**Background**

A company that sells servo amplifiers to builders of small packaging and assembly machines needs a matching AC servo motor, with holding brake and encoder, for vertical axes. It has the motor made under contract. Customers must be able to bolt it to their present mounts and plug it into their present cable sets.

**Goals**

- 200 W at 3000 rpm: 0.64 N m continuous, 1.91 N m peak, 5000 rpm at most.
- Hold 1.27 N m without power; release hot, on 24 V less 10%.
- Report 65,536 positions a turn, and count turns on an outside battery.
- 20,000 h of bearing life at 3000 rpm, under 196 N radially at the middle of the shaft end and 68 N axially.
- Any lead can be replaced without disturbing the motor bearings or the encoder's setting. A pull of 80 N on a lead reaches no electrical joint.

**Constraints**

- Amplifier: 200 V three-phase, 1.5 A continuous, 4.5 A peak. Its cable sets take Mini-Universal MATE-N-LOK plugs: 4 ways for power, 2 for the brake, 9 for the encoder.
- Mount: 60 mm square; pilot 50 h7 x 3 mm; four 5.5 mm holes on a 70 mm circle, for M5 socket-head screws driven from behind with a straight key; shaft 14 h6 x 30 mm, key 5 x 5 x 20 mm.
- At most 150 mm long behind the mounting face, and 1.9 kg. Fixed lead outlets stay on one side, within 45 mm of the axis.
- Air up to 40 C, on an aluminium plate of 250 x 250 x 6 mm. IP55, except shaft and plugs. IEC 60034-1; all touchable metal earthed.
- 20,000 a year, at a works cost of EUR 120 with leads.
- The maker has presses, winding and board lines, machining, grinding, plastics and rubber moulding, welding and painting. Its suppliers cast, forge, extrude, sinter, draw, plate and make springs, magnets and optics.

The designer's answer:

**1. Loads first**

The radial load acts 15 mm in front of the mounting face. With bearings centred 6 and 63.6 mm behind it, the front one carries 196 x 78.6 / 57.6 = 267 N and the rear one 71 N. The brake must hold twice the rated torque. Heat from winding and brake flows forward into the machine's plate, so the encoder goes at the far end.

**2. Four sections in a row**

Front bracket, stator, rear bracket and brake housing are drawn together by four M4 x 65 bolts; the encoder cover follows on four M3 screws. The brake stands behind the rear bearing, which leaves the drive end short and stiff. The body is 135 mm long.

The corners are relieved for the mounting screws. The trough floor lies 30.3 mm from the axis, and an M5 head reaches in to 30.75 mm. Narrower channels continue to the rear for the key.

The housings are aluminium A380. Zinc would cast as well, but about 0.36 kg of castings would become 0.9 kg and the motor some 2.2 kg, over the limit.

**3. A stator without a frame**

An aluminium shell with 3 mm walls leaves 54 mm for the core. Behind a tooth that ends 25.2 mm from the axis, 1.8 mm of iron would remain, where half the tooth's width, 2.7 mm, is wanted. So the core is moulded into bakelite, a filled thermoset, with a 1.2 mm skin. It is then 57 mm across, with 3.3 mm behind the tooth and 2.4 mm at the yoke's thinnest corner, where the flux runs a tenth denser. This also saves a casting, which the cost aim favours.

**4. Winding outside the core**

A one-piece lamination would need a winding needle between the coils, which lie only 0.95 mm apart. Instead, a star of nine teeth takes wound bobbins from outside, and a square yoke is pushed over them. Each stack has sixty 0.5 mm sheets. The teeth are joined at the bore by 0.5 mm bridges, which leak some flux.

Each coil has 102 turns of 0.4 mm wire, and three in series make a phase. The rotor has eight poles. One pole gives about 0.206 mWb (1 T peak over 10.8 x 30 mm), so a phase links 306 x 0.945 x 0.206 mWb = 0.060 Wb. Torque is 1.5 x 4 x 0.060 x 2.12 A = 0.76 N m cold. Warm, I estimate 0.70 N m at 1.5 A and 1.97 N m at 4.5 A. At 5000 rpm the magnet induces about 217 V peak between the lines, below the amplifier's 283 V; the winding's own drop under load has still to be added.

Nine teeth with eight poles pull the rotor sideways, by an estimated 40 N at rated current. The bearings must carry that too.

**5. Rotor and bearings**

Shaft and rotor core are one piece of C45. The cost aim decides the magnet: one bought NdFeB ring, 27 x 21 x 30 mm, takes one gluing where segments take eight. At 5000 rpm its hoop stress is 7500 x 7.1² = 0.4 MPa, against a strength of some 80 MPa, and glue cured at 120 C keeps the warm core from stretching it, so it needs no sleeve. The air gap is 0.5 mm.

A 6202 floats in front against a 60 N wave washer. A 6001 is fixed at the rear by clamp plate and circlip, so heat growth goes forward, away from brake and encoder. The rear bearing decides life: 0.56 x 92 + 1.7 x 128 = 269 N, and (5100 / 269)³ = 6800 million turns, or 38,000 h at 3000 rpm.

**6. A brake with two faces**

Three springs of 45 N press an armature on a friction disc and a fixed plate. At the lining's least friction it holds 2 x 0.3 x 135 N x 18.2 mm = 1.47 N m. With one face it would hold 0.74 N m, and springs strong enough to mend that would need 233 N, more than the coil pulls across a worn gap.

Three spacers set the gap to 0.12 mm, in grades 0.02 mm apart. The disc slides on a splined hub, keyed and bonded to the shaft. A funnel in the disc and a chamfer on the hub let them find each other blind.

The coil draws 24² / 73 = 7.9 W. At 120 C and 21.6 V I estimate 275 N of pull across the new gap and 146 N across 0.25 mm, against 135 N of springs.

**7. An encoder that carries itself**

A magnetic sensor would sit about 20 mm behind a brake magnet that switches on and off, so the encoder is optical. A disc of 512 lines, interpolated 128 times, gives 65,536 counts.

If the disc sat on the motor shaft, a sideways shift of 0.02 mm at the 12.2 mm track would read as 17 counts. So the encoder has two 6800 bearings of its own, and its disc is centred on the finished spindle within 0.002 mm, or 1.7 counts. Its hub draws onto a 1:10 taper, and a flat steel tether stops its base from turning while it follows the shaft. A PPS barrier stands between it and the brake housing.

**8. Leads, earth and seals**

Upright connectors would use up the 45 mm, so the leads lie along one flat under two low hoods, 40.4 mm from the axis at most. Power and brake leads plug in through windows in the brake housing; the signal lead plugs into the main board. Outside, the leads end in the 4-, 2- and 9-way plugs that the cable sets take. A ferrule on each jacket bears on its hood's front wall and takes the pull.

The earth wire ends on the brake housing. Bare joint faces and the bolts carry it to the brackets and the encoder cover, and a spring pin through every yoke sheet earths the core. Three phase pins leave the stator through a silicone bush, 1.3 mm from the bracket's metal.

Four 48 x 1.5 O-rings, squeezed by 0.3 mm, close the joints. Rubber pads and grommets close the hoods.

**Making**

- Housings and encoder base: die-cast with draft, machined only at joints, seats and holes. The outer four are painted, with the earthing joints masked.
- Laminations, armature, fixed plate, clamp plate and tether: stamped. Armature and fixed plate are ground flat.
- Stator: transfer-moulded over the wound core, then bored for the brackets' spigots.
- Shaft: turned, keyways milled, seats ground between centres.
- Brake hub and brake body: sintered. Friction disc: hot-pressed, then faced.
- Encoder hub and spacers: turned from bar.
- Bobbins, hoods, barrier and dust ring: injection-moulded. Bush and lead seals: compression-moulded.
- Boards: etched FR4, three of the four with parts reflowed. Brake springs: coiled. Label and dust patch: die-cut polyester.
- Bought: bearings, magnet, wire, optics, connectors, O-rings, keys, pins, circlip, screws, washers, ferrules, grommets and earth lug. The connectors at brake coil and main board are rated 105 C.

**Assembly and service**

1. Fit the rotor into the stator from the front, then wave washer and front bracket.
2. Add the rear bracket with its bearing, the circlip and the terminal board; solder the phase pins.
3. Key and bond the hub on.
4. Release the assembled brake through its socket, turn the shaft until the spline drops in, and tighten the four bolts.
5. Fit barrier and encoder, set its zero, and tighten centre screw and tether.
6. Plug in the signal lead, fit the cover, then the other leads, earth and hoods.

For a new power or brake lead only the hood comes off. A signal lead needs the cover off as well. Every new lead is threaded through its hood first, so its outer plug is fitted last. None of this touches bearings or encoder setting, but unplugging a signal lead cuts the encoder off from its outside battery, which alone would cost the turn count. So the main board has a second, 2-way battery socket, open to the side once the cover is off. A 3.6 V cell with its plug comes with every spare signal lead. It goes in before the old lead is unplugged at either end, and comes out when the new lead has reached the outside battery, before the cover is closed. A diode in each battery's path keeps one from charging the other.

**Check against the brief**

- 0.64 N m, 1.91 N m and 5000 rpm: to be tested. Peak torque has only about 3% in hand when warm. If it falls short, core and magnet must be longer; 15 mm of length are free.
- Holding 1.27 N m: met by calculation, 1.47 N m at least friction, and about 1.4 N m with a worn lining, when the springs have relaxed a little. The limit takes 116 N, so the springs' tolerance must leave 39 N each at the worn gap.
- Hot release at 21.6 V: to be tested. A worn gap leaves about 8%, the brake's weak spot. If the tolerances of coil and springs use that up, the wear limit must be set below 0.25 mm; that sum is due before release.
- 65,536 positions and turn count: met in layout; accuracy to be tested.
- Bearing life: 38,000 h against fatigue by calculation at the worse bearing; the grease's life in the heat is to be worked out from the bearing maker's data, and tested.
- Lead replacement: met in layout. Every lead leaves bearings and zero alone, and a cell in the second battery socket keeps the turn count while a signal lead is changed. 80 N pull: to be tested.
- Mounting sizes: met, 60 mm square, pilot 50 h7 x 3, four 5.5 mm holes on 70 mm, shaft 14 h6 x 30, key 5 x 5 x 20. Lead plugs: met, 4, 2 and 9 ways. The amplifier's voltage and current limits: to be tested with the torque.
- Length: met, 135 mm of 150. Outlets: met, 40.4 mm of 45. Mass: met, about 1.7 kg of 1.9.
- 40 C air: to be tested. I expect 100 to 115 C in the winding and 90 to 99 C at the encoder, close to its connectors' 105 C. Should it run hotter, they must be of a higher grade.
- IP55, IEC 60034-1 and earth continuity: to be tested.
- 20,000 a year: not shown. Station times have to be worked out, first for winding 180,000 stator coils.
- EUR 120: not costed; parts and labour must be added up before release. The frameless stator, the single magnet ring, castings machined only where they fit, and standard bearings serve it.

design.py (build123d, millimetres) builds the pieces and their assembly, and ends with product, the parts list, where each made piece names the folder of its shop programs. Its other words: bodies: what moves as one, the first standing still; joins: how the copies of a body hold; joints: a tree, each at 0 in the pose drawn; after: joints that move first; flexible: thin and springy; stops: copies that meet at the end of a range; springs: their two ends; cables: drawn only; order: each copy with the way it comes from, and how far; show: about six seconds of the product at work; part_of: the larger machine; in_place: wound, tied or threaded where it sits; yearly: how many are made in a year; spec: the ratings, loads, sizes and flows of such a product; drives: what moves each axis. Part 1 of 3:

FILE: design.py
"""200 W AC servo motor with holding brake and 16-bit optical encoder, 60 mm flange.

The motor's own frame: z along the shaft, from the mounting face to the rear; +y is the side of the leads.
"""

from functools import cache
from math import cos, radians, sin, sqrt, tan

from build123d import *


# ---------------------------------------------------------------- body
FRAME = 60
FLANGE_T, FLANGE_R, FLANGE_EDGE = 6, 4, 1
FRONT_L, STATOR_L, BAND_L, HOUSING_L, COVER_L = 11.5, 48, 4, 38.5, 33
Z_STATOR = FRONT_L
Z_BAND = Z_STATOR + STATOR_L
Z_HOUSING = Z_BAND + BAND_L
Z_COVER = Z_HOUSING + HOUSING_L
STATOR_W = 59.4
TROUGH_AT, TROUGH_R, TROUGH_SPLAY, TROUGH_EDGE = 30.3, 6, 10, 2.5  # corner relief; clears an M5 socket head
CHANNEL_WALL, CHANNEL_EDGE, CHANNEL_R, BEAD_R = 20.5, 4, 1, 3.2  # corner relief behind the stator; clears the key
PRY_W, PRY_L, PRY_DEPTH = 5, 0.8, 1.5
COVER_WALL, COVER_EDGE, COVER_SCREW_R, COVER_SCREW_SEAT = 2.5, 0.8, 29, 28.5

# Mounting face of the 60 mm servo frame: pilot 50 h7, four M5 on a 70 mm circle, shaft 14 h6 x 30
PILOT_D, PILOT_H, MOUNT_PCD, MOUNT_HOLE = 50, 3, 70, 5.5
SHAFT_D, SHAFT_OUT = 14, 30
KEY_W, KEY_L, KEY_DEPTH, Z_KEY = 5, 20, 3, -17.5  # parallel key DIN 6885 A
END_THREAD = (5, 8)  # size and depth
ROTOR_ANGLE = 40

# Die castings
STOCK = 0.6  # on machined faces
DRAFT, LONG_DRAFT, BORE_DRAFT, CORE_DRAFT = 1, 0.75, 1.5, 2.5
CAST_R, ROOT_R, MOULD_R = 0.8, 0.5, 0.4  # inside corners: floors and roots of castings, and mouldings
CLEAR = 45  # a radius beyond all corners
LEAD_IN = 0.5
PITCH = {2: 0.4, 2.5: 0.45, 3: 0.5, 4: 0.7, 5: 0.8}
CLEARANCE = {2: 2.2, 2.5: 2.7, 3: 3.4, 4: 4.5}

# ---------------------------------------------------------------- joints between the sections
BOLT_X, BOLT_Y, BOLT_L, BOLT_SEAT, BOLT_SINK, BOLT_TAP = 25, 14.5, 65, 5.5, 7.5, 9
SPIGOT_D, REAR_SPIGOT_D, SPIGOT_H, RECESS_H, SPIGOT_PLAY = 44, 34, 2, 2.2, 0.04  # the rear one lies inside the phase pins
MOUTH_D, MOUTH_H, MOUTH_DEPTH = 51, 4, 5
RING_BORE, RING_CORD, GROOVE_W, GROOVE_DEPTH, GROOVE_FROM = 48, 1.5, 2, 1.2, 0.7  # O-ring 48 x 1.5
DOWEL_D, DOWEL_L, DOWEL_AT, DOWEL_HOLE, DOWEL_DEPTH = 4, 50, (-BOLT_Y, -BOLT_X), 4.2, 7.5  # a spring pin through every sheet, which earths the core
KIDNEY_R, KIDNEY_W, KIDNEY_ARC, KIDNEY_FLOOR = 21.3, 3.8, 70, 8
LOBE_AT, LOBE_D, LOBE_DEPTH = (25.4, 15.6), 5, 17
COVER_TAP = 9

# ---------------------------------------------------------------- bearings: bore, outside, width
FRONT_BEARING, REAR_BEARING, ENCODER_BEARING = (15, 35, 11), (12, 28, 8), (10, 19, 5)
Z_FRONT_BEARING, WAVE_H, SHAFT_HOLE, SHOULDER_D = 0.5, 1.5, 16, 24.5
PROUD = 0.1  # the rear bearing stands so far out of its seat, and the clamp plate springs down on it
Z_REAR_BEARING = Z_BAND + PROUD
Z_CLAMP = Z_REAR_BEARING + REAR_BEARING[2]
CLAMP_T, CLAMP_D, CLAMP_R, CLAMP_ANGLE, CLAMP_OPEN, BOSS_D = 1.5, 32, 19, 42, 7, 7.5
POCKET_IN, POCKET_OUT, POCKET_FLOOR = 17, 22.5, 3
CIRCLIP_D, CIRCLIP_T, CIRCLIP_GROOVE = 11.5, 1, 1.1  # DIN 471 for a 12 mm shaft

# ---------------------------------------------------------------- stator and rotor
# Nine teeth and eight poles. With the magnet at 100 C, 1.5 A give 0.70 N m and 4.5 A 1.97 N m, after leakage in the bridges and saturation.
TEETH, FIRST_TOOTH = 9, 0
SHEET, SHEETS = 0.5, 60  # with its bonding varnish; a sheet more or less brings a stack within 0.25 of its height
CORE_L = SHEET * SHEETS
Z_CORE = 20
Z_MIDDLE, Z_DOWEL = Z_CORE + CORE_L / 2, Z_CORE - 1
BORE_D, BRIDGE, SHOE_AT, SHOE_W, TOOTH_W, YOKE_AT, TOOTH_TIP = 28, 0.5, 15.2, 7.8, 5.4, 24.5, 25.2
PUNCH_R, SKIN, TIGHT = 0.25, 1.2, 0.02
BOBBIN_PLAY, STACK_PLAY = 0.2, 0.8  # beside the tooth and under the yoke; along the stack
BOBBIN_H = YOKE_AT - SHOE_AT - BOBBIN_PLAY
BOBBIN_L, BOBBIN_IN, BOBBIN_OUT, BOBBIN_WALL, BOBBIN_EDGE = 40.4, 10.8, 15.6, 0.9, 0.8
BLOCK_W, BLOCK_L, BLOCK_T, START_SLOT, STAND_W, STAND_OFF = 10, 3.5, 1.8, 1, 1.4, 1  # the bobbin's terminal block, and its posts for the board
# Each side of a coil has 21.9 mm2, which take 105 wires of 0.459 (0.4 with grade 2 enamel) in nine layers; 102 are wound.
TURNS, COIL_IN, COIL_OUT, TAIL_D = 102, 10.7, 14.7, 0.45  # neighbouring coils stay 0.95 apart, for the resin
TAIL_AT, TAIL_PITCH, TAIL_PIN, TAIL_PIN_L, TAIL_PIN_DEPTH, TAIL_HOLE = 24.4, 4.6, 0.64, 5, 2.7, 1
TAIL_SEAT = 0.85  # the pins are square: only their corners cut into the bobbin's round holes
LINK_IN, LINK_OUT, LINK_T = 18, 25.8, 0.8  # connection board
Z_LINK = Z_MIDDLE + BOBBIN_L / 2 + STAND_OFF
PHASE_R, PHASE_ANGLE, PHASE_PITCH, PHASE_PIN, PHASE_PIN_L, PHASE_HOLE, PHASE_SLOT = 19.7, 125, 3.2, 1.2, 14, 1.4, 4.2
Z_PHASE_PIN = Z_LINK - 0.3
TERMINAL_IN, TERMINAL_OUT, TERMINAL_TO, TERMINAL_T, TERMINAL_Y = 14.5, 25, 143, 1.6, 20.2  # terminal board and its socket
TERMINAL_SCREW_R, TERMINAL_SCREW_ANGLE = 20.5, 63.5
Z_TERMINAL = Z_HOUSING + MOUTH_H
PHASE_WIRE, BRAKE_WIRE, SIGNAL_WIRE = 1.3, 1, 0.7
MAGNET_D, MAGNET_BORE, GLUE = 27, 21, 0.03
# Two lands centre the magnet; between them lies elastic adhesive. It is cured at 120 C, so the warm core never stretches the ring.
MAGNET_GLUE, MAGNET_LAND = 0.12, 2
LABEL = (36, 24, 0.1)

# ---------------------------------------------------------------- brake
# Three springs of 45 N hold 2 x 0.3 x 135 N x 18.2 mm = 1.47 N m at the lining's least friction, and 2.2 N m at its usual 0.45.
# At 120 C and on 21.6 V the coil pulls 275 N across the new gap, and still 146 N across 0.25 mm.
END_WALL = 2
BRAKE_D, BRAKE_L, BRAKE_BORE, BRAKE_GAP = 50, 18, 12, 0.12
COIL_GROOVE_IN, COIL_GROOVE_OUT, COIL_GROOVE_L, SPOOL_L = 13.5, 20, 14.5, 14.2
BRAKE_TURNS = 1250  # with their wrap of polyimide tape they stay inside the bobbin's cheeks
GATE_FLAT = 0.5  # across both cheeks of the bobbin
PLATE_D, PLATE_BORE, PLATE_T, ARMATURE_T = 49.6, 26, 2.3, 3.3
DISC_D, DISC_T, LINING_D, DISC_RELIEF, DISC_STOCK = 39.9, 3, 33, 0.3, 0.2
DISC_BOSS_D, FUNNEL_D, FUNNEL_L = 24, 20.4, 1.5  # the funnel and the hub's chamfer catch a disc that lies 1.5 off centre; the spacers allow 0.6
SPACER_D, SPACER_R, SPACER_ANGLE, SPACER_TAP, NOTCH_W = 4.5, 22.5, 30, 8.5, 4.6
SPACER_L = BRAKE_GAP + ARMATURE_T + DISC_T
SPRING_D, SPRING_WIRE, SPRING_COILS, SPRING_FREE, SPRING_R, SPRING_POCKET, SPRING_DEPTH = 4.7, 0.9, 8, 14.1, 9.75, 5, 11
SPRING_L = SPRING_DEPTH + BRAKE_GAP
MOUNT_ANGLE, MOUNT_TAP = 90, 8
BRAKE_SLOT_W, BRAKE_SLOT = 4.7, 4.5  # in the outer pole, for the coil's socket
SPLINE_TEETH, SPLINE_ROOT, SPLINE_TIP, SPLINE_PLAY, SPLINE_DRAFT = 12, 8, 9.5, 0.04, 0.55  # the play is that at the disc's narrow end
HUB_BORE, HUB_L, HUB_CHAMFER, HUB_KEY_W, HUB_KEY_L, HUB_KEY_DEPTH, Z_HUB = 10, 7, 0.8, 3, 6, 1.8, 71.2
Z_BRAKE = Z_COVER - END_WALL - BRAKE_L
Z_ARMATURE = Z_BRAKE - BRAKE_GAP - ARMATURE_T
Z_DISC = Z_ARMATURE - DISC_T
Z_PLATE = Z_DISC - PLATE_T

# ---------------------------------------------------------------- encoder
WELL_D, WELL_H, WALL_HOLE = 30, 3, 12
BARRIER_D, BARRIER_T, BARRIER_BOSS = 49, 1.2, 3.5
TETHER_T, TETHER_IN, TETHER_OUT, TETHER_FOOT, TETHER_TAB = 0.3, 17.2, 20.2, 22, 14
Z_BARRIER = Z_COVER + MOUTH_H
Z_TETHER = Z_BARRIER + BARRIER_T + BARRIER_BOSS
ENCODER_D, BASE_L, BASE_BOSS_D, BASE_BOSS_L, BASE_STEP_D, BASE_STEP_L, BASE_HOLE = 38, 12.5, 23, 6, 33, 1, 16.5
PRELOAD_GAP = 1  # between the two bearings, for their wave washer
Z_BASE = Z_TETHER + TETHER_T - BASE_BOSS_L
Z_OPTICS = Z_BASE + BASE_L
Z_TAPER, TAPER_D, TAPER_L, TAPER, STUB_THREAD = 95, 7.6, 8, 0.1, (3, 8)  # taper 1:10; it ends 2 mm before the bearings, which it would swell
Z_SLEEVE, SLEEVE_L, SLEEVE_FLANGE, SLEEVE_SEAT, SLEEVE_DRILL, SLEEVE_PASSAGE = 96, 25.5, 17, 24, 6.3, 4.5
JACK_THREAD, JACK_L = 4, 6.5  # in the hub: the M3 centre screw passes through it, and an M4 screw jacks the hub off its taper
CODE_D, CODE_T, TRACK_R, TRACK_ANGLE = 28, 1, 12.2, 180
CENTRING_ROOM = 0.15  # round the disc's pilot: on the finished spindle the disc is set true to its reference circle within 0.002, then bonded
ARRAY, MASK = (3, 3, 0.9), (3.6, 3.6, 0.5)  # the mask lies 0.3 under the disc
LOCATOR_D, LOCATOR_L, LOCATOR_PLAY, LOCATOR_PLACES = 2, 5, 0.05, ((15.2, 161), (12.7, 218))  # the detector board's dowels: radius, angle
PEG_D, PEG_L, PEG_PAD, PEG_R, PEG_ANGLE, PEG_HOLE = 1.9, 1.5, 3.4, 17, 60, 2  # on the dust ring
EMITTER_D, EMITTER_FLANGE, EMITTER_L = 4.7, 5.4, 5.1  # TO-46 can
EMITTER_GAP = 0.5  # the metal can stands so far off the main board's pads
DUST_L, DUST_WALL, POST_D, POST_R, EMITTER_TUBE, EMITTER_FROM = 9.7, 1.2, 4.4, 16.6, 7.4, 4.1
HEADER_R, HEADER_ANGLE, HEADER_PINS, HEADER_PITCH, HEADER_HOLE = 15.8, 210, 6, 1.27, 0.65
DETECTOR_IN, DETECTOR_OUT, DETECTOR_FROM, DETECTOR_TO, DETECTOR_T = 9, 17.6, 152, 229, 0.8
MAIN_T, MAIN_HOLE, PATCH_D, SOCKET_Y, EMITTER_PITCH, EMITTER_HOLE = 1.2, 7, 9.5, 12, 2.54, 0.9
Z_MAIN = Z_OPTICS + DUST_L

# ---------------------------------------------------------------- lead outlets
HOOD_H, HOOD_WALL, HOOD_FRONT, HOOD_BACK, HOOD_EDGE = 11.2, 1.5, 7, 4.5, 5
RIB_T, RIB_H, RIB_REACH = 2.8, 8.2, 14.5
POWER_HALF, POWER_EAR, SIGNAL_HALF, LOW_EAR = 9, 5, 6, 3
Z_POWER, Z_SIGNAL = 70.5, 113.5
SEAT_Y, SEAT_L, EAR_AT, EAR_R, FOOT_D, HOOD_TAP = 29.2, 16, 3, 2.7, 5, 3.7  # milled seat and the hoods' screws
EAR_Y = (HOOD_BACK - HOOD_FRONT) / 2
POWER_BACK, TAIL_SCREW_X = 24.5, 10  # the power hood runs on over the brake's plug and the earth screw
WINDOW_FROM, POWER_WINDOW, SIGNAL_WINDOW, BRAKE_WINDOW = -2.75, 7.5, 5.5, 6
EARTH_SCREW, LUG_L, LUG_T, LOCK_WASHER = (4.2, 19.5), 8, 0.8, (6, 3.2, 0.4)  # on the power hood's seat
PAD_T, SQUEEZE, LINER_T, LINER_L = 1.2, 0.2, 0.8, 4  # seal under each hood
POWER_LEAD, BRAKE_LEAD, SIGNAL_LEAD, POWER_LEAD_X, BRAKE_LEAD_X, LEAD_H = 6, 4, 5, -3.5, 4.5, 6
GLAND_L, GLAND_GAP, LEAD_PLAY, GROMMET_L, LEAD_GRIP = 5, 1, 0.2, 4, 0.4  # a grommet's wall of 1.3 is squeezed into the gap all round
FERRULE_L, FERRULE_BITE, FERRULE_RIM = 3, 0.4, 0.6

MIDDLE = (Align.CENTER, Align.CENTER, Align.MIN)


def polar(r, angle):
    return r * cos(radians(angle)), r * sin(radians(angle))


def circle_of(r, count, first):
    return [polar(r, first + k * 360 / count) for k in range(count)]


def corners(x, y):
    return [(x, y), (-x, y), (-x, -y), (x, -y)]


MOUNT_HOLES = circle_of(MOUNT_PCD / 2, 4, 45)
BOLTS = corners(BOLT_X, BOLT_Y)
LOBES = corners(*LOBE_AT) + corners(*LOBE_AT[::-1])
COVER_SCREWS = circle_of(COVER_SCREW_R, 4, 45)
CLAMP_SCREWS = circle_of(CLAMP_R, 3, CLAMP_ANGLE)
TERMINAL_SCREW = polar(TERMINAL_SCREW_R, TERMINAL_SCREW_ANGLE)
SPACERS = circle_of(SPACER_R, 3, SPACER_ANGLE)
SPRINGS = circle_of(SPRING_R, 3, SPACER_ANGLE)
BRAKE_SCREWS = circle_of(SPRING_R, 3, MOUNT_ANGLE)
TETHER_FEET = circle_of(TETHER_FOOT, 2, 0)
TETHER_TABS = circle_of(TETHER_TAB, 2, 90)
POSTS = circle_of(POST_R, 3, 0)
TOOTH_ANGLES = [FIRST_TOOTH + k * 360 / TEETH for k in range(TEETH)]
LOCATORS = [polar(*place) for place in LOCATOR_PLACES]
PEGS = [polar(PEG_R, side * PEG_ANGLE) for side in (-1, 1)]
EMITTER = polar(TRACK_R, TRACK_ANGLE)
EMITTER_PINS = [(EMITTER[0], EMITTER[1] + side * EMITTER_PITCH / 2) for side in (-1, 1)]


def turned_by(angle, u, v):
    """The point that lies u out along a spoke at that angle, and v to its left."""
    (ux, uy), (vx, vy) = polar(u, angle), polar(v, angle + 90)
    return ux + vx, uy + vy


PHASES = [turned_by(PHASE_ANGLE, PHASE_R, k * PHASE_PITCH) for k in (-1, 0, 1)]
TAILS = [turned_by(a, TAIL_AT, side * TAIL_PITCH / 2) for a in TOOTH_ANGLES for side in (-1, 1)]
HEADER = [turned_by(HEADER_ANGLE, HEADER_R, (k - (HEADER_PINS - 1) / 2) * HEADER_PITCH) for k in range(HEADER_PINS)]


# ================================================================ sketches and features that pieces share
def section(points):
    """A half section through (radius, z), to be revolved."""
    with BuildSketch(Plane.XZ) as sketch:
        with BuildLine():
            Polyline(*[p for p, before in zip(points, [None, *points]) if p != before], close=True)
        make_face()
    return sketch.sketch


def revolved(points):
    with BuildPart() as part:
        revolve(section(points), Axis.Z)
    return part.part


def drafted(d, start, end, angle):
    """A round boss or core that is d across at z = start, and narrows toward z = end."""
    return revolved([(0, start), (d / 2, start), (d / 2 - abs(end - start) * tan(radians(angle)), end), (0, end)])


def tapered(sketch, start, end, angle):
    """The sketch raised from z = start to z = end, its walls leaning in by the draft angle."""
    with BuildPart() as part:
        extrude(Pos(0, 0, start) * sketch, abs(end - start), dir=(0, 0, end - start))
        draft(part.faces().filter_by(Plane.XY, reverse=True), Plane((0, 0, start), z_dir=(0, 0, end - start)), angle)
    return part.part


def drilled(d, face, depth, way):
    """A blind hole with the drill's point, from z = face toward +z (way 1) or -z (way -1)."""
    return revolved([(0, face), (d / 2, face), (d / 2, face + way * depth), (0, face + way * (depth + d / 2 * tan(radians(20))))])


def tap_drill_depth(size, depth):
    return depth + 3 * PITCH[size]


def tapped(size, face, depth, way):
    with BuildPart() as part:
        add(drafted(size, face, face + way * depth, 0))
        add(drilled(size - PITCH[size], face, tap_drill_depth(size, depth), way))
    return part.part


def level(part, z):
    """The edges that lie at that height."""
    return [e for e in part.edges() if all(abs((e @ t).Z - z) < 0.01 for t in (0, 0.5, 1))]


def roots(part):
    """The inside corners that run right round: where a boss meets its face, or a core its floor."""
    return [e for e in part.edges() if e.is_closed and e.is_interior]


def on_rim(sketch, width):
    return [v for v in sketch.vertices() if max(abs(v.X), abs(v.Y)) > width / 2 - 0.01]


def trough_outline(width):
    """Front bracket and stator: a square with a wide, shallow trough in each corner."""
    apex = (TROUGH_AT + TROUGH_R - TROUGH_R / sin(radians(45 + TROUGH_SPLAY))) / sqrt(2)
    flat = apex - (width / 2 - apex) * tan(radians(TROUGH_SPLAY))
    with BuildSketch() as sketch:
        Polygon(*[turned_by(a, *p) for a in (0, 90, 180, 270) for p in ((width / 2, flat), (apex, apex), (flat, width / 2))], align=None)
        fillet([v for v in sketch.vertices() if abs(abs(v.X) - abs(v.Y)) < 0.01], TROUGH_R)
        fillet(on_rim(sketch, width), TROUGH_EDGE)
    return sketch.sketch


def channel_outline():
    """Rear bracket, brake housing and cover: a square with a channel in each corner, and a bead along its floor."""
    with BuildSketch() as sketch:
        Rectangle(FRAME, 2 * CHANNEL_WALL)
        Rectangle(2 * CHANNEL_WALL, FRAME)
        with Locations(*COVER_SCREWS):
            Circle(BEAD_R)
        fillet([v for v in sketch.vertices() if max(abs(v.X), abs(v.Y)) < FRAME / 2 - 1], CHANNEL_R)
        fillet(on_rim(sketch, FRAME), CHANNEL_EDGE)
    return sketch.sketch


def short_spigot(d, face, way):
    """Turned line of a spigot that enters the stator, from its end to the rim."""
    r, end = (d - SPIGOT_PLAY) / 2, face + way * SPIGOT_H
    return [(r - LEAD_IN, end), (r, end - way * LEAD_IN), (r, face), (CLEAR, face)]


def sealed_spigot(face):
    """Turned line of a rear spigot, from its end to the rim."""
    r, end = (MOUTH_D - SPIGOT_PLAY) / 2, face + MOUTH_H
    return [(r - 0.3, end), (r, end - 0.6), (r, face), (CLEAR, face)]


def ring_groove(face):
    root, start = MOUTH_D / 2 - GROOVE_DEPTH, face + GROOVE_FROM
    return revolved([(root, start), (MOUTH_D / 2, start), (MOUTH_D / 2, start + GROOVE_W), (root, start + GROOVE_W)])


MOUTH = [(MOUTH_D / 2 + 0.4, 0), (MOUTH_D / 2, 1), (MOUTH_D / 2, MOUTH_DEPTH)]  # takes a sealed spigot; 20 degree lead-in


def hood_screws(half):
    return [(side * (half + EAR_AT), EAR_Y) for side in (-1, 1)]


TAIL_SCREWS = [(side * TAIL_SCREW_X, POWER_BACK + EAR_R) for side in (-1, 1)]
POWER_SCREWS, SIGNAL_SCREWS = hood_screws(POWER_HALF) + TAIL_SCREWS, hood_screws(SIGNAL_HALF)
SEAT_FROM = EAR_Y - SEAT_L / 2
POWER_SEAT_TO, SIGNAL_SEAT_TO = Z_COVER - Z_POWER + 1, SEAT_FROM + SEAT_L


def hood_plane(z, way):
    """A hood's frame on the +y flat: its leads leave toward +z (way 1) or -z (way -1)."""
    return Plane((0, SEAT_Y, z), x_dir=(way, 0, 0), z_dir=(0, 1, 0))


def window_length(half):
    return 2 * (half - HOOD_WALL - 0.5)


def window(half, width, inset=0):
    with BuildSketch() as sketch:
        with Locations((0, WINDOW_FROM + width / 2)):
            SlotOverall(window_length(half) - 2 * inset, width - 2 * inset)
    return sketch.sketch


def outlet(plane, half, width, seat_to, screws):
    """What is milled from a flat for a lead hood: seat, window and blind M2.5 holes"""
    with BuildPart() as part:
        with BuildSketch(plane):
            with Locations((0, SEAT_FROM)):
                Rectangle(FRAME, seat_to - SEAT_FROM, align=(Align.CENTER, Align.MIN))
        extrude(amount=1)
        with BuildSketch(plane):
            add(window(half, width))
        extrude(amount=-9)
        with Locations(plane):
            with Locations(*screws):
                add(tapped(2.5, 0, HOOD_TAP, -1))
    return part.part


def sector(inside, outside, start, end, corner):
    """A piece of a ring, between two angles."""
    with BuildSketch() as sketch:
        Circle(outside)
        Circle(inside, mode=Mode.SUBTRACT)
        Polygon((0, 0), polar(CLEAR, start), polar(CLEAR, end), align=None, mode=Mode.INTERSECT)
        fillet(sketch.vertices(), corner)
    return sketch.sketch


# ================================================================ die castings
FRONT_SEAT_R, WAVE_FLOOR = FRONT_BEARING[1] / 2, Z_FRONT_BEARING - WAVE_H
FRONT_PILOT = [(PILOT_D / 2 - LEAD_IN, -PILOT_H), (PILOT_D / 2, LEAD_IN - PILOT_H), (PILOT_D / 2, 0), (CLEAR, 0)]
FRONT_SPIGOT = short_spigot(SPIGOT_D, FRONT_L, 1)
FRONT_BORE = [(FRONT_SEAT_R + LEAD_IN, FRONT_L + SPIGOT_H), (FRONT_SEAT_R, FRONT_L + SPIGOT_H - LEAD_IN), (FRONT_SEAT_R, WAVE_FLOOR),
              (SHAFT_HOLE / 2, WAVE_FLOOR), (SHAFT_HOLE / 2, -PILOT_H)]


@cache
def cast_front_bracket():
    nose, tail = -PILOT_H - STOCK, FRONT_L + SPIGOT_H + STOCK
    with BuildPart() as part:
        with BuildSketch(Plane.XY.offset(-STOCK)):
            RectangleRounded(FRAME, FRAME, FLANGE_R)
        extrude(amount=FLANGE_T + STOCK, taper=DRAFT)
        fillet(part.faces().sort_by(Axis.Z)[-1].edges(), FLANGE_EDGE)
        add(tapered(trough_outline(FRAME), -STOCK, FRONT_L + STOCK, DRAFT))
        add(drafted(PILOT_D + 2 * STOCK, -STOCK, nose, CORE_DRAFT))
        add(drafted(SPIGOT_D + 2 * STOCK, FRONT_L + STOCK, tail, CORE_DRAFT))
        add(drafted(2 * (FRONT_SEAT_R - 0.3), tail, WAVE_FLOOR + STOCK, CORE_DRAFT), mode=Mode.SUBTRACT)
        add(drafted(SHAFT_HOLE - 2 * STOCK, WAVE_FLOOR + STOCK, nose, CORE_DRAFT), mode=Mode.SUBTRACT)
        fillet(roots(part), ROOT_R)
        with BuildSketch(Plane.XY.offset(nose)):  # cored pockets in pilot and flange
            with PolarLocations(0, 4):
                SlotArc(Edge.make_circle(KIDNEY_R, start_angle=-KIDNEY_ARC / 2, end_angle=KIDNEY_ARC / 2), KIDNEY_W)
        extrude(amount=KIDNEY_FLOOR - nose, taper=CORE_DRAFT, mode=Mode.SUBTRACT)
        with Locations(*BOLTS):
            add(drafted(LOBE_D + 1, -STOCK, BOLT_SEAT - STOCK, CORE_DRAFT), mode=Mode.SUBTRACT)
        with Locations(*corners(BOLT_Y, BOLT_X)):
            add(drafted(LOBE_D + 1, -STOCK, KIDNEY_FLOOR, CORE_DRAFT), mode=Mode.SUBTRACT)
        fillet(level(part, KIDNEY_FLOOR) + level(part, BOLT_SEAT - STOCK), CAST_R)
    return part.part


def make_front_bracket():
    with BuildPart() as part:
        add(cast_front_bracket())
        revolve(section(FRONT_PILOT + FRONT_SPIGOT[::-1] + FRONT_BORE), Axis.Z, mode=Mode.INTERSECT)
        with Locations(*MOUNT_HOLES):
            Hole(MOUNT_HOLE / 2)
        with Locations(Plane.XY.reverse()):
            with Locations(*BOLTS):
                CounterBoreHole(CLEARANCE[4] / 2, BOLT_SINK / 2, BOLT_SEAT)
    return part.part


REAR_SEAT_R, REAR_END = REAR_BEARING[1] / 2, BAND_L + MOUTH_H
REAR_FRONT, REAR_BACK = short_spigot(REAR_SPIGOT_D, 0, -1), sealed_spigot(BAND_L)
REAR_BORE = [(REAR_SEAT_R + LEAD_IN, REAR_END), (REAR_SEAT_R, REAR_END - LEAD_IN), (REAR_SEAT_R, PROUD), (SHOULDER_D / 2, PROUD), (SHOULDER_D / 2, -SPIGOT_H)]


def phase_slot(width, end):
    with BuildSketch() as sketch:
        with PolarLocations(PHASE_R, 1, PHASE_ANGLE):
            SlotCenterToCenter(2 * PHASE_PITCH, width, rotation=90)
    return tapered(sketch.sketch, POCKET_FLOOR + CAST_R, end, CORE_DRAFT)


@cache
def cast_rear_bracket():
    """The narrow band."""
    nose, tail = -SPIGOT_H - STOCK, REAR_END + STOCK
    with BuildSketch() as pockets:
        Circle(POCKET_OUT)
        Circle(POCKET_IN, mode=Mode.SUBTRACT)
        with Locations(*CLAMP_SCREWS, polar(CLAMP_R, TERMINAL_SCREW_ANGLE)):
            Circle(BOSS_D / 2, mode=Mode.SUBTRACT)
        Polygon((0, 0), polar(CLEAR, CLAMP_ANGLE), polar(CLEAR, TERMINAL_SCREW_ANGLE), align=None, mode=Mode.SUBTRACT)
        fillet(pockets.vertices(), 1.2)
    with BuildPart() as part:
        add(tapered(channel_outline(), -STOCK, BAND_L + STOCK, DRAFT))
        add(drafted(REAR_SPIGOT_D + 2 * STOCK, -STOCK, nose, CORE_DRAFT))
        add(drafted(MOUTH_D + 2 * STOCK, BAND_L + STOCK, tail, CORE_DRAFT))
        add(drafted(2 * (REAR_SEAT_R - 0.3), tail, STOCK, CORE_DRAFT), mode=Mode.SUBTRACT)
        add(drafted(SHOULDER_D - 2 * STOCK, STOCK, nose, CORE_DRAFT), mode=Mode.SUBTRACT)
        fillet(roots(part), ROOT_R)
        for pocket in pockets.faces():
            add(tapered(pocket, tail, POCKET_FLOOR, CORE_DRAFT), mode=Mode.SUBTRACT)
        fillet(level(part, POCKET_FLOOR), CAST_R)
        add(phase_slot(PHASE_SLOT, nose), mode=Mode.SUBTRACT)
    return part.part


def make_rear_bracket():
    with BuildPart() as part:
        add(cast_rear_bracket())
        revolve(section(REAR_FRONT + REAR_BACK[::-1] + REAR_BORE), Axis.Z, mode=Mode.INTERSECT)
        add(ring_groove(BAND_L), mode=Mode.SUBTRACT)
        with Locations(*BOLTS):
            Hole(CLEARANCE[4] / 2)
        with Locations(*CLAMP_SCREWS):
            Hole(3 / 2)
        with Locations(TERMINAL_SCREW):
            Hole(2 / 2)
        with Locations(DOWEL_AT):
            Hole(DOWEL_D / 2)
    return part.part


def make_phase_bush():
    """Wedges into the rear bracket's slot, presses on the stator's end, and keeps the phase pins off the metal"""
    hole = PHASE_PIN / 2 + 0.05
    with BuildPart() as part:
        add(phase_slot(PHASE_SLOT + SQUEEZE, -SQUEEZE))
        with Locations(*PHASES):
            Hole(hole)
        with Locations(*[(x, y, -SQUEEZE) for x, y in PHASES]):
            Cone(hole + 0.3, hole, LEAD_IN, align=MIDDLE, mode=Mode.SUBTRACT)
    return part.part


def make_terminal_board():
    """Lies on the rear bracket. It is soldered to the phase pins, and turns their socket toward the housing's window"""
    with BuildPart() as part:
        with BuildSketch() as board:
            Circle(TERMINAL_OUT)
            Circle(TERMINAL_IN, mode=Mode.SUBTRACT)
            Polygon((0, 0), polar(2 * CLEAR, CLAMP_ANGLE), polar(2 * CLEAR, TERMINAL_TO), align=None, mode=Mode.INTERSECT)
            Rectangle(2 * CLEAR, BOSS_D + 1.5, rotation=CLAMP_ANGLE, mode=Mode.SUBTRACT)  # room for the clamp plate's ear
            fillet(board.vertices(), 1)
        extrude(amount=TERMINAL_T)
        with Locations(*PHASES):
            Hole(PHASE_HOLE / 2)
        with Locations(TERMINAL_SCREW):
            Hole(CLEARANCE[2] / 2)
    return part.part


HOUSING_FLOOR, HOUSING_END = HOUSING_L - END_WALL, HOUSING_L + MOUTH_H
WELL_FLOOR = HOUSING_END - WELL_H
HOUSING_BORE = MOUTH + [(BRAKE_D / 2 + 0.3, MOUTH_DEPTH + 0.2), (BRAKE_D / 2 + 0.3, HOUSING_FLOOR - 5.5), (BRAKE_D / 2 + 0.1, HOUSING_FLOOR - 5),
                        (BRAKE_D / 2 + 0.1, HOUSING_FLOOR), (WALL_HOLE / 2, HOUSING_FLOOR)]
HOUSING_BACK = sealed_spigot(HOUSING_L)
HOUSING_WELL = [(WELL_D / 2 + LEAD_IN, HOUSING_END), (WELL_D / 2, HOUSING_END - LEAD_IN), (WELL_D / 2, WELL_FLOOR), (WALL_HOLE / 2, WELL_FLOOR)]
SINK_D = 6.8  # takes an M3 countersunk head, ISO 10642
BRAKE_SOCKET, BRAKE_MOUTH = (4.5, 4.5, 3.5), (3.5, 3.3, 2.4)  # JST ZH, 2 ways, top entry
Z_BRAKE_SOCKET = Z_BRAKE + BRAKE_SLOT - BRAKE_SOCKET[2] / 2
BRAKE_WINDOW_AT = (0, Z_BRAKE_SOCKET - Z_POWER)


@cache
def cast_brake_housing():
    tail = HOUSING_END + STOCK
    with BuildPart() as part:
        add(tapered(channel_outline(), -STOCK, HOUSING_L + STOCK, LONG_DRAFT))
        add(drafted(MOUTH_D + 2 * STOCK, HOUSING_L + STOCK, tail, CORE_DRAFT))
        add(drafted(MOUTH_D - 0.8, -STOCK, HOUSING_FLOOR - STOCK, BORE_DRAFT), mode=Mode.SUBTRACT)
        add(drafted(WELL_D - 2 * STOCK, tail, WELL_FLOOR + STOCK, CORE_DRAFT), mode=Mode.SUBTRACT)
        add(drafted(WALL_HOLE - 2 * STOCK, HOUSING_FLOOR - STOCK, WELL_FLOOR + STOCK, CORE_DRAFT), mode=Mode.SUBTRACT)
        with Locations(*LOBES):  # cored
            add(drafted(LOBE_D, HOUSING_L + STOCK, HOUSING_L - LOBE_DEPTH, CORE_DRAFT), mode=Mode.SUBTRACT)
        fillet(roots(part), ROOT_R)
    return part.part


def make_brake_housing():
    seat = hood_plane(Z_POWER - Z_HOUSING, -1)
    with BuildPart() as part:
        add(cast_brake_housing())
        revolve(section([(CLEAR, 0)] + HOUSING_BORE + HOUSING_WELL[::-1] + HOUSING_BACK), Axis.Z, mode=Mode.INTERSECT)
        add(ring_groove(HOUSING_L), mode=Mode.SUBTRACT)
        with Locations(*BOLTS):
            add(tapped(4, 0, BOLT_TAP, 1), mode=Mode.SUBTRACT)
        with Locations(DOWEL_AT):
            add(drilled(DOWEL_HOLE, 0, DOWEL_DEPTH, 1), mode=Mode.SUBTRACT)
        with Locations(*COVER_SCREWS):
            add(tapped(3, HOUSING_L, COVER_TAP, -1), mode=Mode.SUBTRACT)
        with Locations(*TETHER_FEET):
            Hole(2.5 / 2)
        with Locations(Plane.XY.offset(WELL_FLOOR)):
            with Locations(*BRAKE_SCREWS):
                CounterSinkHole(CLEARANCE[3] / 2, SINK_D / 2, counter_sink_angle=90)
        add(outlet(seat, POWER_HALF, POWER_WINDOW, POWER_SEAT_TO, POWER_SCREWS), mode=Mode.SUBTRACT)
        with Locations(seat):
            with Locations(BRAKE_WINDOW_AT):
                Hole(BRAKE_WINDOW / 2, 6)
            with Locations(EARTH_SCREW):
                Hole(3 / 2, 6)
    return part.part


COVER_BORE = MOUTH + [(MOUTH_D / 2 - 1.5, MOUTH_DEPTH + 1.5)]


@cache
def cast_encoder_cover():
    with BuildPart() as part:
        add(tapered(channel_outline(), -STOCK, COVER_L, LONG_DRAFT))
        fillet(part.faces().sort_by(Axis.Z)[-1].edges(), COVER_EDGE)
        with Locations(*COVER_SCREWS):
            add(drafted(2 * BEAD_R + 0.4, COVER_L, COVER_SCREW_SEAT, CORE_DRAFT), mode=Mode.SUBTRACT)
        add(drafted(MOUTH_D - 0.8, -STOCK, COVER_L - COVER_WALL, BORE_DRAFT), mode=Mode.SUBTRACT)
        fillet(level(part, COVER_L - COVER_WALL), 2 * CAST_R)
        with Locations(*LOBES):  # cored
            add(drafted(LOBE_D, -STOCK, LOBE_DEPTH, CORE_DRAFT), mode=Mode.SUBTRACT)
    return part.part


def make_encoder_cover():
    with BuildPart() as part:
        add(cast_encoder_cover())
        revolve(section([(CLEAR, 0)] + COVER_BORE + [(0, COVER_BORE[-1][1]), (0, -1), (CLEAR, -1)]), Axis.Z, mode=Mode.SUBTRACT)
        with Locations(*COVER_SCREWS):
            Hole(CLEARANCE[3] / 2)
        add(outlet(hood_plane(Z_SIGNAL - Z_COVER, 1), SIGNAL_HALF, SIGNAL_WINDOW, SIGNAL_SEAT_TO, SIGNAL_SCREWS), mode=Mode.SUBTRACT)
    return part.part


# ================================================================ stator
def star_outline():
    """Nine teeth, joined at the bore by thin bridges."""
    with BuildSketch() as sketch:
        Circle(BORE_D / 2 + BRIDGE)
        with PolarLocations(0, TEETH, FIRST_TOOTH):
            Rectangle(TOOTH_TIP, TOOTH_W, align=(Align.MIN, Align.CENTER))
            Rectangle(SHOE_AT, SHOE_W, align=(Align.MIN, Align.CENTER))
        fillet([v for v in sketch.vertices() if abs(Vector(v).length - Vector(SHOE_AT, TOOTH_W / 2).length) > 0.01], PUNCH_R)
        Circle(BORE_D / 2, mode=Mode.SUBTRACT)
    return sketch.sketch


def make_star_lamination():
    with BuildPart() as part:
        extrude(star_outline(), SHEET)
    return part.part


def yoke_outline():
    with BuildSketch() as sketch:
        add(trough_outline(STATOR_W))
        offset(amount=-SKIN)
        with Locations(*BOLTS):
            Circle(CLEARANCE[4] / 2, mode=Mode.SUBTRACT)
        with Locations(DOWEL_AT):
            Circle(DOWEL_D / 2, mode=Mode.SUBTRACT)
    return sketch.sketch


def make_yoke_lamination():
    """A flat for each bobbin, and a notch that grips each tooth."""
    with BuildSketch() as opening:
        RegularPolygon(YOKE_AT, TEETH, major_radius=False, rotation=FIRST_TOOTH + 180 / TEETH)
        with PolarLocations(0, TEETH, FIRST_TOOTH):
            Rectangle(TOOTH_TIP - TIGHT, TOOTH_W - 2 * TIGHT, align=(Align.MIN, Align.CENTER))
        fillet(opening.vertices(), PUNCH_R)
    with BuildPart() as part:
        with BuildSketch():
            add(yoke_outline())
            add(opening.sketch, mode=Mode.SUBTRACT)
        extrude(amount=SHEET)
    return part.part


BARREL = (TOOTH_W + BOBBIN_PLAY + 2 * BOBBIN_EDGE, CORE_L + STACK_PLAY + 2 * BOBBIN_EDGE)
BLOCK_AT = BOBBIN_H - BOBBIN_EDGE
TAIL_SPOTS = [(side * TAIL_PITCH / 2, TAIL_AT - SHOE_AT) for side in (-1, 1)]


def tooth_plane(z, angle):
    """A bobbin's frame: z runs out along the tooth, and y to the rear."""
    return Plane((*polar(SHOE_AT, angle), z), x_dir=(*polar(1, angle + 90), 0), z_dir=(*polar(1, angle), 0))


def bobbin_end(beyond=0):
    """A plane across a bobbin, so far behind its rear end; it faces the front."""
    return Plane.XZ.offset(-BOBBIN_L / 2 - beyond)


def terminal_block():
    """On the outer cheek's rear end: it holds two pins, and its two posts keep the board off the end turns."""
    with BuildPart() as part:
        with BuildSketch(Plane.XY.offset(BLOCK_AT)):
            with Locations((0, BOBBIN_L / 2)):
                Rectangle(BLOCK_W, BLOCK_L, align=(Align.CENTER, Align.MAX))
                with GridLocations(BLOCK_W - STAND_W, 0, 2, 1):
                    Rectangle(STAND_W, STAND_OFF, align=(Align.CENTER, Align.MIN))
        extrude(amount=BLOCK_T)
    return part.part


def start_slot():
    """Lets the coil's start out from under the layers."""
    with BuildPart() as part:
        with Locations((0, BOBBIN_L / 2 - BLOCK_L, BOBBIN_H - BOBBIN_WALL - 0.05)):
            Box(START_SLOT, (BOBBIN_L - BARREL[1]) / 2, 2 * BLOCK_T, align=(Align.CENTER, Align.MIN, Align.MIN))
    return part.part


def make_bobbin():
    """The cheeks thin toward their edges, as draft for the slides. The yoke comes on from the front, over a lead-in."""
    with BuildSketch() as opening:
        RectangleRounded(TOOTH_W + BOBBIN_PLAY + 0.16, CORE_L + STACK_PLAY + 0.16, MOULD_R)
    with BuildPart() as part:
        with BuildSketch(Plane.XZ):
            for width, face, way in ((BOBBIN_IN, 0, 1), (BOBBIN_OUT, BOBBIN_H, -1)):
                edge, crown = face + way * BOBBIN_EDGE, face + way * BOBBIN_WALL
                Polygon(*[(-width / 2, face), (width / 2, face), (width / 2, edge), (0, crown), (-width / 2, edge)][::way], align=None)
        extrude(amount=BOBBIN_L / 2, both=True)
        fillet([e for e in part.edges().filter_by(Axis.Z) if abs(e.center().X) > 1], 2)
        with BuildSketch():
            RectangleRounded(*BARREL, BOBBIN_WALL)
        extrude(amount=BOBBIN_H)
        fillet([e for e in part.edges() if e.is_interior and e.bounding_box().size.Z < BOBBIN_WALL and abs(e.center().Y) < BARREL[1] / 2 + 0.1], MOULD_R)
        extrude(opening.sketch, BOBBIN_H, taper=0.5, mode=Mode.SUBTRACT)
        with BuildSketch(Plane.YZ):
            with Locations((-BOBBIN_L / 2, BOBBIN_H)):
                Polygon((0, 0), (0, -0.25), (1, 0), align=None)
        extrude(amount=BOBBIN_OUT, both=True, mode=Mode.SUBTRACT)
        add(terminal_block())
        add(start_slot(), mode=Mode.SUBTRACT)
        with BuildSketch(bobbin_end()):
            with Locations(*TAIL_SPOTS):
                Circle(TAIL_SEAT / 2)
        extrude(amount=TAIL_PIN_DEPTH, mode=Mode.SUBTRACT)
    return part.part


def coil_tails():
    """Each end of the wire is wrapped round its pin and dip-soldered."""
    first, last = BOBBIN_H - BOBBIN_WALL - 2 * TAIL_D, TAIL_AT - SHOE_AT
    with BuildPart() as part:
        with BuildSketch(bobbin_end(STAND_OFF - 0.3)):
            with Locations(*TAIL_SPOTS):
                RectangleRounded(TAIL_PIN + 2 * TAIL_D, TAIL_PIN + 2 * TAIL_D, TAIL_D)
                Rectangle(TAIL_D, last - first, align=(Align.CENTER, Align.MAX))
                Rectangle(TAIL_PIN, TAIL_PIN, mode=Mode.SUBTRACT)
        extrude(amount=STAND_OFF - 0.3)
        with BuildSketch(bobbin_end()):
            with Locations(*[(x, first) for x, _ in TAIL_SPOTS]):
                Rectangle(TAIL_D, TAIL_D, align=(Align.CENTER, Align.MIN))
        extrude(amount=1)
    return part.part


def make_coil():
    """Layer-wound; the upper layers stop short, parallel to the slot's middle. Drawn as one body with its two tails"""
    knee = BOBBIN_WALL + (COIL_OUT - COIL_IN) / 2 / tan(radians(180 / TEETH))
    with BuildPart() as part:
        for width, z in ((COIL_IN, BOBBIN_WALL), (COIL_OUT, knee), (COIL_OUT, BOBBIN_H - BOBBIN_WALL)):
            with BuildSketch(Plane.XY.offset(z)):
                RectangleRounded(width, width + BARREL[1] - BARREL[0], (width - BARREL[0]) / 2 + BOBBIN_WALL)
        loft(ruled=True)
        with BuildSketch():
            RectangleRounded(*BARREL, BOBBIN_WALL)
        extrude(amount=BOBBIN_H, mode=Mode.SUBTRACT)
        chamfer([e for face in part.faces().filter_by(Plane.XY) for e in face.inner_wires()[0].edges()], MOULD_R)
        add(coil_tails())
    return part.part


def make_connection_board():
    with BuildPart() as part:
        with BuildSketch():
            Circle(LINK_OUT)
            Circle(LINK_IN, mode=Mode.SUBTRACT)
        extrude(amount=LINK_T)
        with Locations(*TAILS):
            Hole(TAIL_HOLE / 2)
        with Locations(*PHASES):
            Hole(PHASE_HOLE / 2)
    return part.part


@cache
def wound_core():
    """The room of core, coils, pins and board in the stator moulding. The resin fills the slots' mouths and the gap under the board;
    that between the coils is left out"""
    core, middle, link, star = Z_CORE - Z_STATOR, Z_MIDDLE - Z_STATOR, Z_LINK - Z_STATOR, star_outline()
    with BuildPart() as terminals:
        add(terminal_block())
        with BuildSketch(bobbin_end(STAND_OFF)):
            with Locations((0, BLOCK_AT + BLOCK_T)):
                Rectangle(BLOCK_W, BLOCK_T + 3 * TAIL_D, align=(Align.CENTER, Align.MAX))
        extrude(amount=STAND_OFF)
        with BuildSketch(bobbin_end()):
            with Locations(*TAIL_SPOTS):
                Rectangle(TAIL_PIN, TAIL_PIN)
        extrude(amount=TAIL_PIN_DEPTH - TAIL_PIN_L)
    with BuildPart() as part:
        with BuildSketch(Plane.XY.offset(core)):
            add(yoke_outline())
            RegularPolygon(SHOE_AT, TEETH, major_radius=False, rotation=FIRST_TOOTH + 180 / TEETH, mode=Mode.SUBTRACT)
            add(star)
            with PolarLocations(SHOE_AT, TEETH, FIRST_TOOTH):
                Rectangle(2 * PUNCH_R, SHOE_W)
        extrude(amount=CORE_L)
        with BuildSketch(Plane.XY.offset(middle)):
            RegularPolygon(SHOE_AT + BOBBIN_H, TEETH, major_radius=False, rotation=FIRST_TOOTH + 180 / TEETH)
            RegularPolygon(SHOE_AT, TEETH, major_radius=False, rotation=FIRST_TOOTH + 180 / TEETH, mode=Mode.SUBTRACT)
        extrude(amount=BOBBIN_L / 2, both=True)
        with BuildSketch(Plane.XY.offset(link)):
            Circle(LINK_OUT)
            Circle(LINK_IN, mode=Mode.SUBTRACT)
        extrude(amount=LINK_T)
        with Locations(*[tooth_plane(middle, a) for a in TOOTH_ANGLES]):
            add(terminals.part)
        with Locations(*[(x, y, Z_PHASE_PIN - Z_STATOR) for x, y in PHASES]):
            Cylinder(PHASE_PIN / 2, PHASE_PIN_L, align=MIDDLE)
    return part.part


def recess(d, face, way):
    """Bored after moulding."""
    return [(d / 2 + 0.3, face), (d / 2, face + way * 0.3), (d / 2, face + way * RECESS_H), (d / 2 - 1.5, face + way * RECESS_H)]


FRONT_RECESS, REAR_RECESS = recess(SPIGOT_D, 0, 1), recess(REAR_SPIGOT_D, STATOR_L, -1)


@cache
def moulded_stator():
    """Filled, heat-conducting thermoset, which also skins the core: there is no frame. The three phase pins stand out of its rear end."""
    ring_r, core = (RING_BORE + RING_CORD) / 2, Z_CORE - Z_STATOR
    with BuildPart() as part:
        extrude(trough_outline(STATOR_W), STATOR_L)
        add(wound_core(), mode=Mode.SUBTRACT)
        Cylinder(BORE_D / 2, STATOR_L, align=MIDDLE, mode=Mode.SUBTRACT)
        for face, way, end, spigot in ((0, 1, core, SPIGOT_D), (STATOR_L, -1, core + CORE_L, REAR_SPIGOT_D)):
            add(drafted(BORE_D + 0.3, face, end, 0.75), mode=Mode.SUBTRACT)
            add(drafted(spigot - STOCK, face, face + way * RECESS_H, CORE_DRAFT), mode=Mode.SUBTRACT)
            with Locations(*BOLTS):
                add(drafted(CLEARANCE[4] + 0.2, face, end, 0.55), mode=Mode.SUBTRACT)
            with Locations(DOWEL_AT):
                add(drafted(CLEARANCE[4], face, end, 0.55), mode=Mode.SUBTRACT)
            with BuildSketch(Plane.XY.offset(face)):
                Circle(ring_r + GROOVE_W / 2)
                Circle(ring_r - GROOVE_W / 2, mode=Mode.SUBTRACT)
            extrude(amount=way * GROOVE_DEPTH, mode=Mode.SUBTRACT)
            with BuildSketch(Plane.XY.offset(face)):
                with PolarLocations(STATOR_W / 2, 4):
                    Rectangle(2 * PRY_DEPTH, PRY_W)
            extrude(amount=way * PRY_L, mode=Mode.SUBTRACT)
        with Locations(*BOLTS):
            Hole(CLEARANCE[4] / 2)
        with Locations(DOWEL_AT):
            Hole(DOWEL_D / 2)
    return part.part


def make_stator_moulding():
    with BuildPart() as part:
        add(moulded_stator())
        for line in (FRONT_RECESS, REAR_RECESS):
            revolve(section(line + [(line[-1][0], line[0][1])]), Axis.Z, mode=Mode.SUBTRACT)
    return part.part


def make_rating_label():
    with BuildPart() as part:
        with BuildSketch():
            RectangleRounded(*LABEL[:2], 2)
        extrude(amount=LABEL[2])
    return part.part


# ================================================================ rotor
JOURNAL = 0.01  # k5 under the bearings
Z_COLLAR = Z_CORE + CORE_L
Z_FRONT_SHOULDER = Z_FRONT_BEARING + FRONT_BEARING[2]

FRONT_JOURNAL, REAR_JOURNAL, HUB_SEAT = (FRONT_BEARING[0] + JOURNAL) / 2, (REAR_BEARING[0] + JOURNAL) / 2, (HUB_BORE - GLUE) / 2
CORE_R, COLLAR_R, COLLAR_L = MAGNET_BORE / 2 - GLUE, 12, 1
SHAFT_FRONT = [(SHAFT_D / 2 - LEAD_IN, -SHAFT_OUT), (SHAFT_D / 2, LEAD_IN - SHAFT_OUT), (SHAFT_D / 2, -PILOT_H),
               (FRONT_JOURNAL, 1 - PILOT_H), (FRONT_JOURNAL, Z_FRONT_SHOULDER),
               (9, Z_FRONT_SHOULDER), (9.5, Z_FRONT_SHOULDER + LEAD_IN), (9.5, Z_CORE - 1.5),
               (CORE_R, Z_CORE), (CORE_R, Z_COLLAR), (COLLAR_R, Z_COLLAR), (COLLAR_R, Z_COLLAR + COLLAR_L)]
SHAFT_REAR = [((TAPER_D - TAPER * TAPER_L) / 2, Z_TAPER + TAPER_L), (TAPER_D / 2, Z_TAPER), (4.5, Z_TAPER - 1), (4.5, Z_HUB + HUB_L + 1.5),
              (HUB_SEAT, Z_HUB + HUB_L + 0.5), (HUB_SEAT, Z_HUB), (REAR_JOURNAL - 0.4, Z_HUB), (REAR_JOURNAL, Z_HUB - 1), (REAR_JOURNAL, Z_REAR_BEARING),
              (7.5, Z_REAR_BEARING), (8, Z_REAR_BEARING - LEAD_IN), (8, Z_COLLAR + COLLAR_L), (COLLAR_R, Z_COLLAR + COLLAR_L)]
GLUE_BED = [(CORE_R, Z_CORE + MAGNET_LAND), (MAGNET_BORE / 2 - MAGNET_GLUE, Z_CORE + MAGNET_LAND + 0.5),
            (MAGNET_BORE / 2 - MAGNET_GLUE, Z_COLLAR - MAGNET_LAND - 0.5), (CORE_R, Z_COLLAR - MAGNET_LAND)]
# Grooves: root radius and front edge. Two are grinding reliefs, the last takes the circlip.
FRONT_RELIEF, REAR_RELIEF = (FRONT_BEARING[0] / 2 - 0.2, Z_FRONT_SHOULDER - CIRCLIP_GROOVE), (REAR_BEARING[0] / 2 - 0.2, Z_REAR_BEARING)
CIRCLIP_SEAT = (CIRCLIP_D / 2, Z_CLAMP)
KEYWAYS = [(SHAFT_D / 2 - KEY_DEPTH, Z_KEY, KEY_L, KEY_W - TIGHT), (HUB_BORE / 2 - HUB_KEY_DEPTH, Z_HUB + HUB_L / 2, HUB_KEY_L, HUB_KEY_W - TIGHT)]  # P9


def key_plane(floor, z):
    return Plane((floor, 0, z), x_dir=(0, 0, 1), z_dir=(1, 0, 0))


def make_shaft():
    """Shaft and rotor core in one."""
    with BuildPart() as part:
        revolve(section([(0, -SHAFT_OUT)] + SHAFT_FRONT + SHAFT_REAR[::-1] + [(0, Z_TAPER + TAPER_L)]), Axis.Z)
        revolve(section(GLUE_BED), Axis.Z, mode=Mode.SUBTRACT)
        for root, z in (FRONT_RELIEF, REAR_RELIEF, CIRCLIP_SEAT):
            revolve(section([(root, z), (root + 1, z), (root + 1, z + CIRCLIP_GROOVE), (root, z + CIRCLIP_GROOVE)]), Axis.Z, mode=Mode.SUBTRACT)
        for floor, z, length, width in KEYWAYS:
            with BuildSketch(key_plane(floor, z)):
                SlotOverall(length, width)
            extrude(amount=width, mode=Mode.SUBTRACT)
        add(tapped(END_THREAD[0], -SHAFT_OUT, END_THREAD[1], 1), mode=Mode.SUBTRACT)
        add(tapped(STUB_THREAD[0], Z_TAPER + TAPER_L, STUB_THREAD[1], -1), mode=Mode.SUBTRACT)
    return part.part


def make_clamp_plate():
    """Holds the rear bearing's outer ring; it is open toward the terminal board"""
    with BuildPart() as part:
        with BuildSketch() as plate:
            Circle(CLAMP_D / 2)
            Polygon((0, 0), *[polar(CLEAR, CLAMP_ANGLE + a) for a in (CLAMP_OPEN, 60, 120 - CLAMP_OPEN)], align=None, mode=Mode.SUBTRACT)
            with PolarLocations(CLAMP_R - 2, 3, CLAMP_ANGLE):
                SlotCenterToCenter(4, BOSS_D + 0.5)
            fillet([v for v in plate.vertices() if abs(Vector(v).length - CLAMP_D / 2) < 0.01], 1.5)
            Circle(SHOULDER_D / 2, mode=Mode.SUBTRACT)
            fillet([v for v in plate.vertices() if Vector(v).length < SHOULDER_D / 2 + 0.01 and v.Y > 1], 0.8)
        extrude(amount=CLAMP_T)
        with Locations(*CLAMP_SCREWS):
            Hole(CLEARANCE[3] / 2)
    return part.part


# ================================================================ brake
@cache
def sintered_brake_body():
    with BuildPart() as part:
        revolve(section([(BRAKE_BORE / 2, 0), (COIL_GROOVE_IN, 0), (COIL_GROOVE_IN, COIL_GROOVE_L), (COIL_GROOVE_OUT, COIL_GROOVE_L), (COIL_GROOVE_OUT, 0),
                         (BRAKE_D / 2, 0), (BRAKE_D / 2, BRAKE_L), (BRAKE_BORE / 2, BRAKE_L)]), Axis.Z)
    return part.part


def make_brake_body():
    """The pot of the magnet; z = 0 is its pole face."""
    with BuildPart() as part:
        add(sintered_brake_body())
        with Locations(*SPRINGS):
            Cylinder(SPRING_POCKET / 2, SPRING_DEPTH, align=MIDDLE, mode=Mode.SUBTRACT)
        with Locations(*SPACERS):
            add(tapped(2.5, 0, SPACER_TAP, 1), mode=Mode.SUBTRACT)
        with Locations(*BRAKE_SCREWS):
            add(tapped(3, BRAKE_L, MOUNT_TAP, -1), mode=Mode.SUBTRACT)
        with Locations((0, SPACER_R)):
            Box(BRAKE_SLOT_W, 10, BRAKE_SLOT, align=MIDDLE, mode=Mode.SUBTRACT)
    return part.part


SPOOL_IN, SPOOL_OUT, SPOOL_EDGE, SPOOL_ROOT = COIL_GROOVE_IN + 0.05, COIL_GROOVE_OUT - 0.1, 0.9, 1.1
SPOOL_BARREL = SPOOL_IN + 1


def make_brake_bobbin():
    """The gate lies on a flat and is trimmed along it, so that its vestige clears the wall of the brake body's groove."""
    with BuildPart() as part:
        revolve(section([(SPOOL_IN, 0), (SPOOL_OUT, 0), (SPOOL_OUT, SPOOL_EDGE), (SPOOL_BARREL, SPOOL_ROOT), (SPOOL_BARREL, SPOOL_L - SPOOL_ROOT),
                         (SPOOL_OUT, SPOOL_L - SPOOL_EDGE), (SPOOL_OUT, SPOOL_L), (SPOOL_IN + 0.13, SPOOL_L)]), Axis.Z)
        fillet(roots(part), MOULD_R)
        split(bisect_by=Plane.YZ.offset(GATE_FLAT - SPOOL_OUT))
    return part.part


def make_brake_coil():
    """73 ohms; drawn as one body with its tape"""
    with BuildPart() as part:
        revolve(section([(SPOOL_BARREL, SPOOL_ROOT), (SPOOL_OUT, SPOOL_EDGE), (SPOOL_OUT, SPOOL_L - SPOOL_EDGE), (SPOOL_BARREL, SPOOL_L - SPOOL_ROOT)]), Axis.Z)
        fillet(part.edges().filter_by(GeomType.CIRCLE).group_by(SortBy.RADIUS)[0], MOULD_R)
    return part.part


def make_armature():
    """Its notches ride on the spacers."""
    with BuildPart() as part:
        with BuildSketch() as plate:
            Circle(PLATE_D / 2)
            with PolarLocations(SPACER_R + 3, 3, SPACER_ANGLE):
                SlotCenterToCenter(6, NOTCH_W, mode=Mode.SUBTRACT)
            fillet([v for v in plate.vertices() if abs(Vector(v).length - PLATE_D / 2) < 0.01 and abs(v.Y) > 0.01], 0.8)
            Circle(BRAKE_BORE / 2, mode=Mode.SUBTRACT)
        extrude(amount=ARMATURE_T)
    return part.part


def make_fixed_plate():
    with BuildPart() as part:
        Cylinder(PLATE_D / 2, PLATE_T, align=MIDDLE)
        Hole(PLATE_BORE / 2)
        with Locations(*SPACERS):
            Hole(CLEARANCE[2.5] / 2)
    return part.part


def spline_outline(play):
    with BuildSketch() as sketch:
        Circle(SPLINE_ROOT + play)
        with PolarLocations(0, SPLINE_TEETH):
            Polygon((SPLINE_ROOT - 0.5, -1.4 - play), (SPLINE_TIP + play, -0.9 - play), (SPLINE_TIP + play, 0.9 + play), (SPLINE_ROOT - 0.5, 1.4 + play), align=None)
        fillet(sketch.vertices(), 0.3)
    return sketch.sketch


def friction_disc(stock):
    with BuildPart() as part:
        with Locations((0, 0, -stock)):
            Cylinder(DISC_D / 2, DISC_T + 2 * stock, align=MIDDLE)
        with Locations((0, 0, 0), (0, 0, DISC_T)):
            Cylinder(LINING_D / 2, 2 * DISC_RELIEF, mode=Mode.SUBTRACT)
        add(drafted(DISC_BOSS_D, DISC_RELIEF, -PLATE_T, 2 * DRAFT))
        add(tapered(spline_outline(SPLINE_PLAY), DISC_T - DISC_RELIEF, -PLATE_T, -SPLINE_DRAFT), mode=Mode.SUBTRACT)
        with Locations((0, 0, -PLATE_T)):
            Cone(FUNNEL_D / 2, SPLINE_ROOT - 0.2, FUNNEL_L, align=MIDDLE, mode=Mode.SUBTRACT)
    return part.part


def make_friction_disc():
    """Both faces are machined, since its thickness counts in the air gap. Its boss reaches through the fixed plate, with a funnel for the hub."""
    return friction_disc(0)


def hub_bore(d):
    with BuildSketch() as sketch:
        Circle(d / 2)
        Rectangle(HUB_BORE / 2 - HUB_KEY_DEPTH + HUB_KEY_W + 0.2, HUB_KEY_W, align=(Align.MIN, Align.CENTER))
    return sketch.sketch


def brake_hub(bore):
    """The teeth are chamfered at the end that enters the disc, with a flat for the punch."""
    foot, low = SPLINE_TIP - 0.2, HUB_L - HUB_CHAMFER
    with BuildPart() as part:
        extrude(spline_outline(0), HUB_L)
        revolve(section([(foot - HUB_CHAMFER, HUB_L), (foot, low), (SPLINE_TIP + 1, low), (SPLINE_TIP + 1, HUB_L)]), Axis.Z, mode=Mode.SUBTRACT)
        extrude(hub_bore(bore), HUB_L, mode=Mode.SUBTRACT)
    return part.part


def make_brake_hub():
    return brake_hub(HUB_BORE)
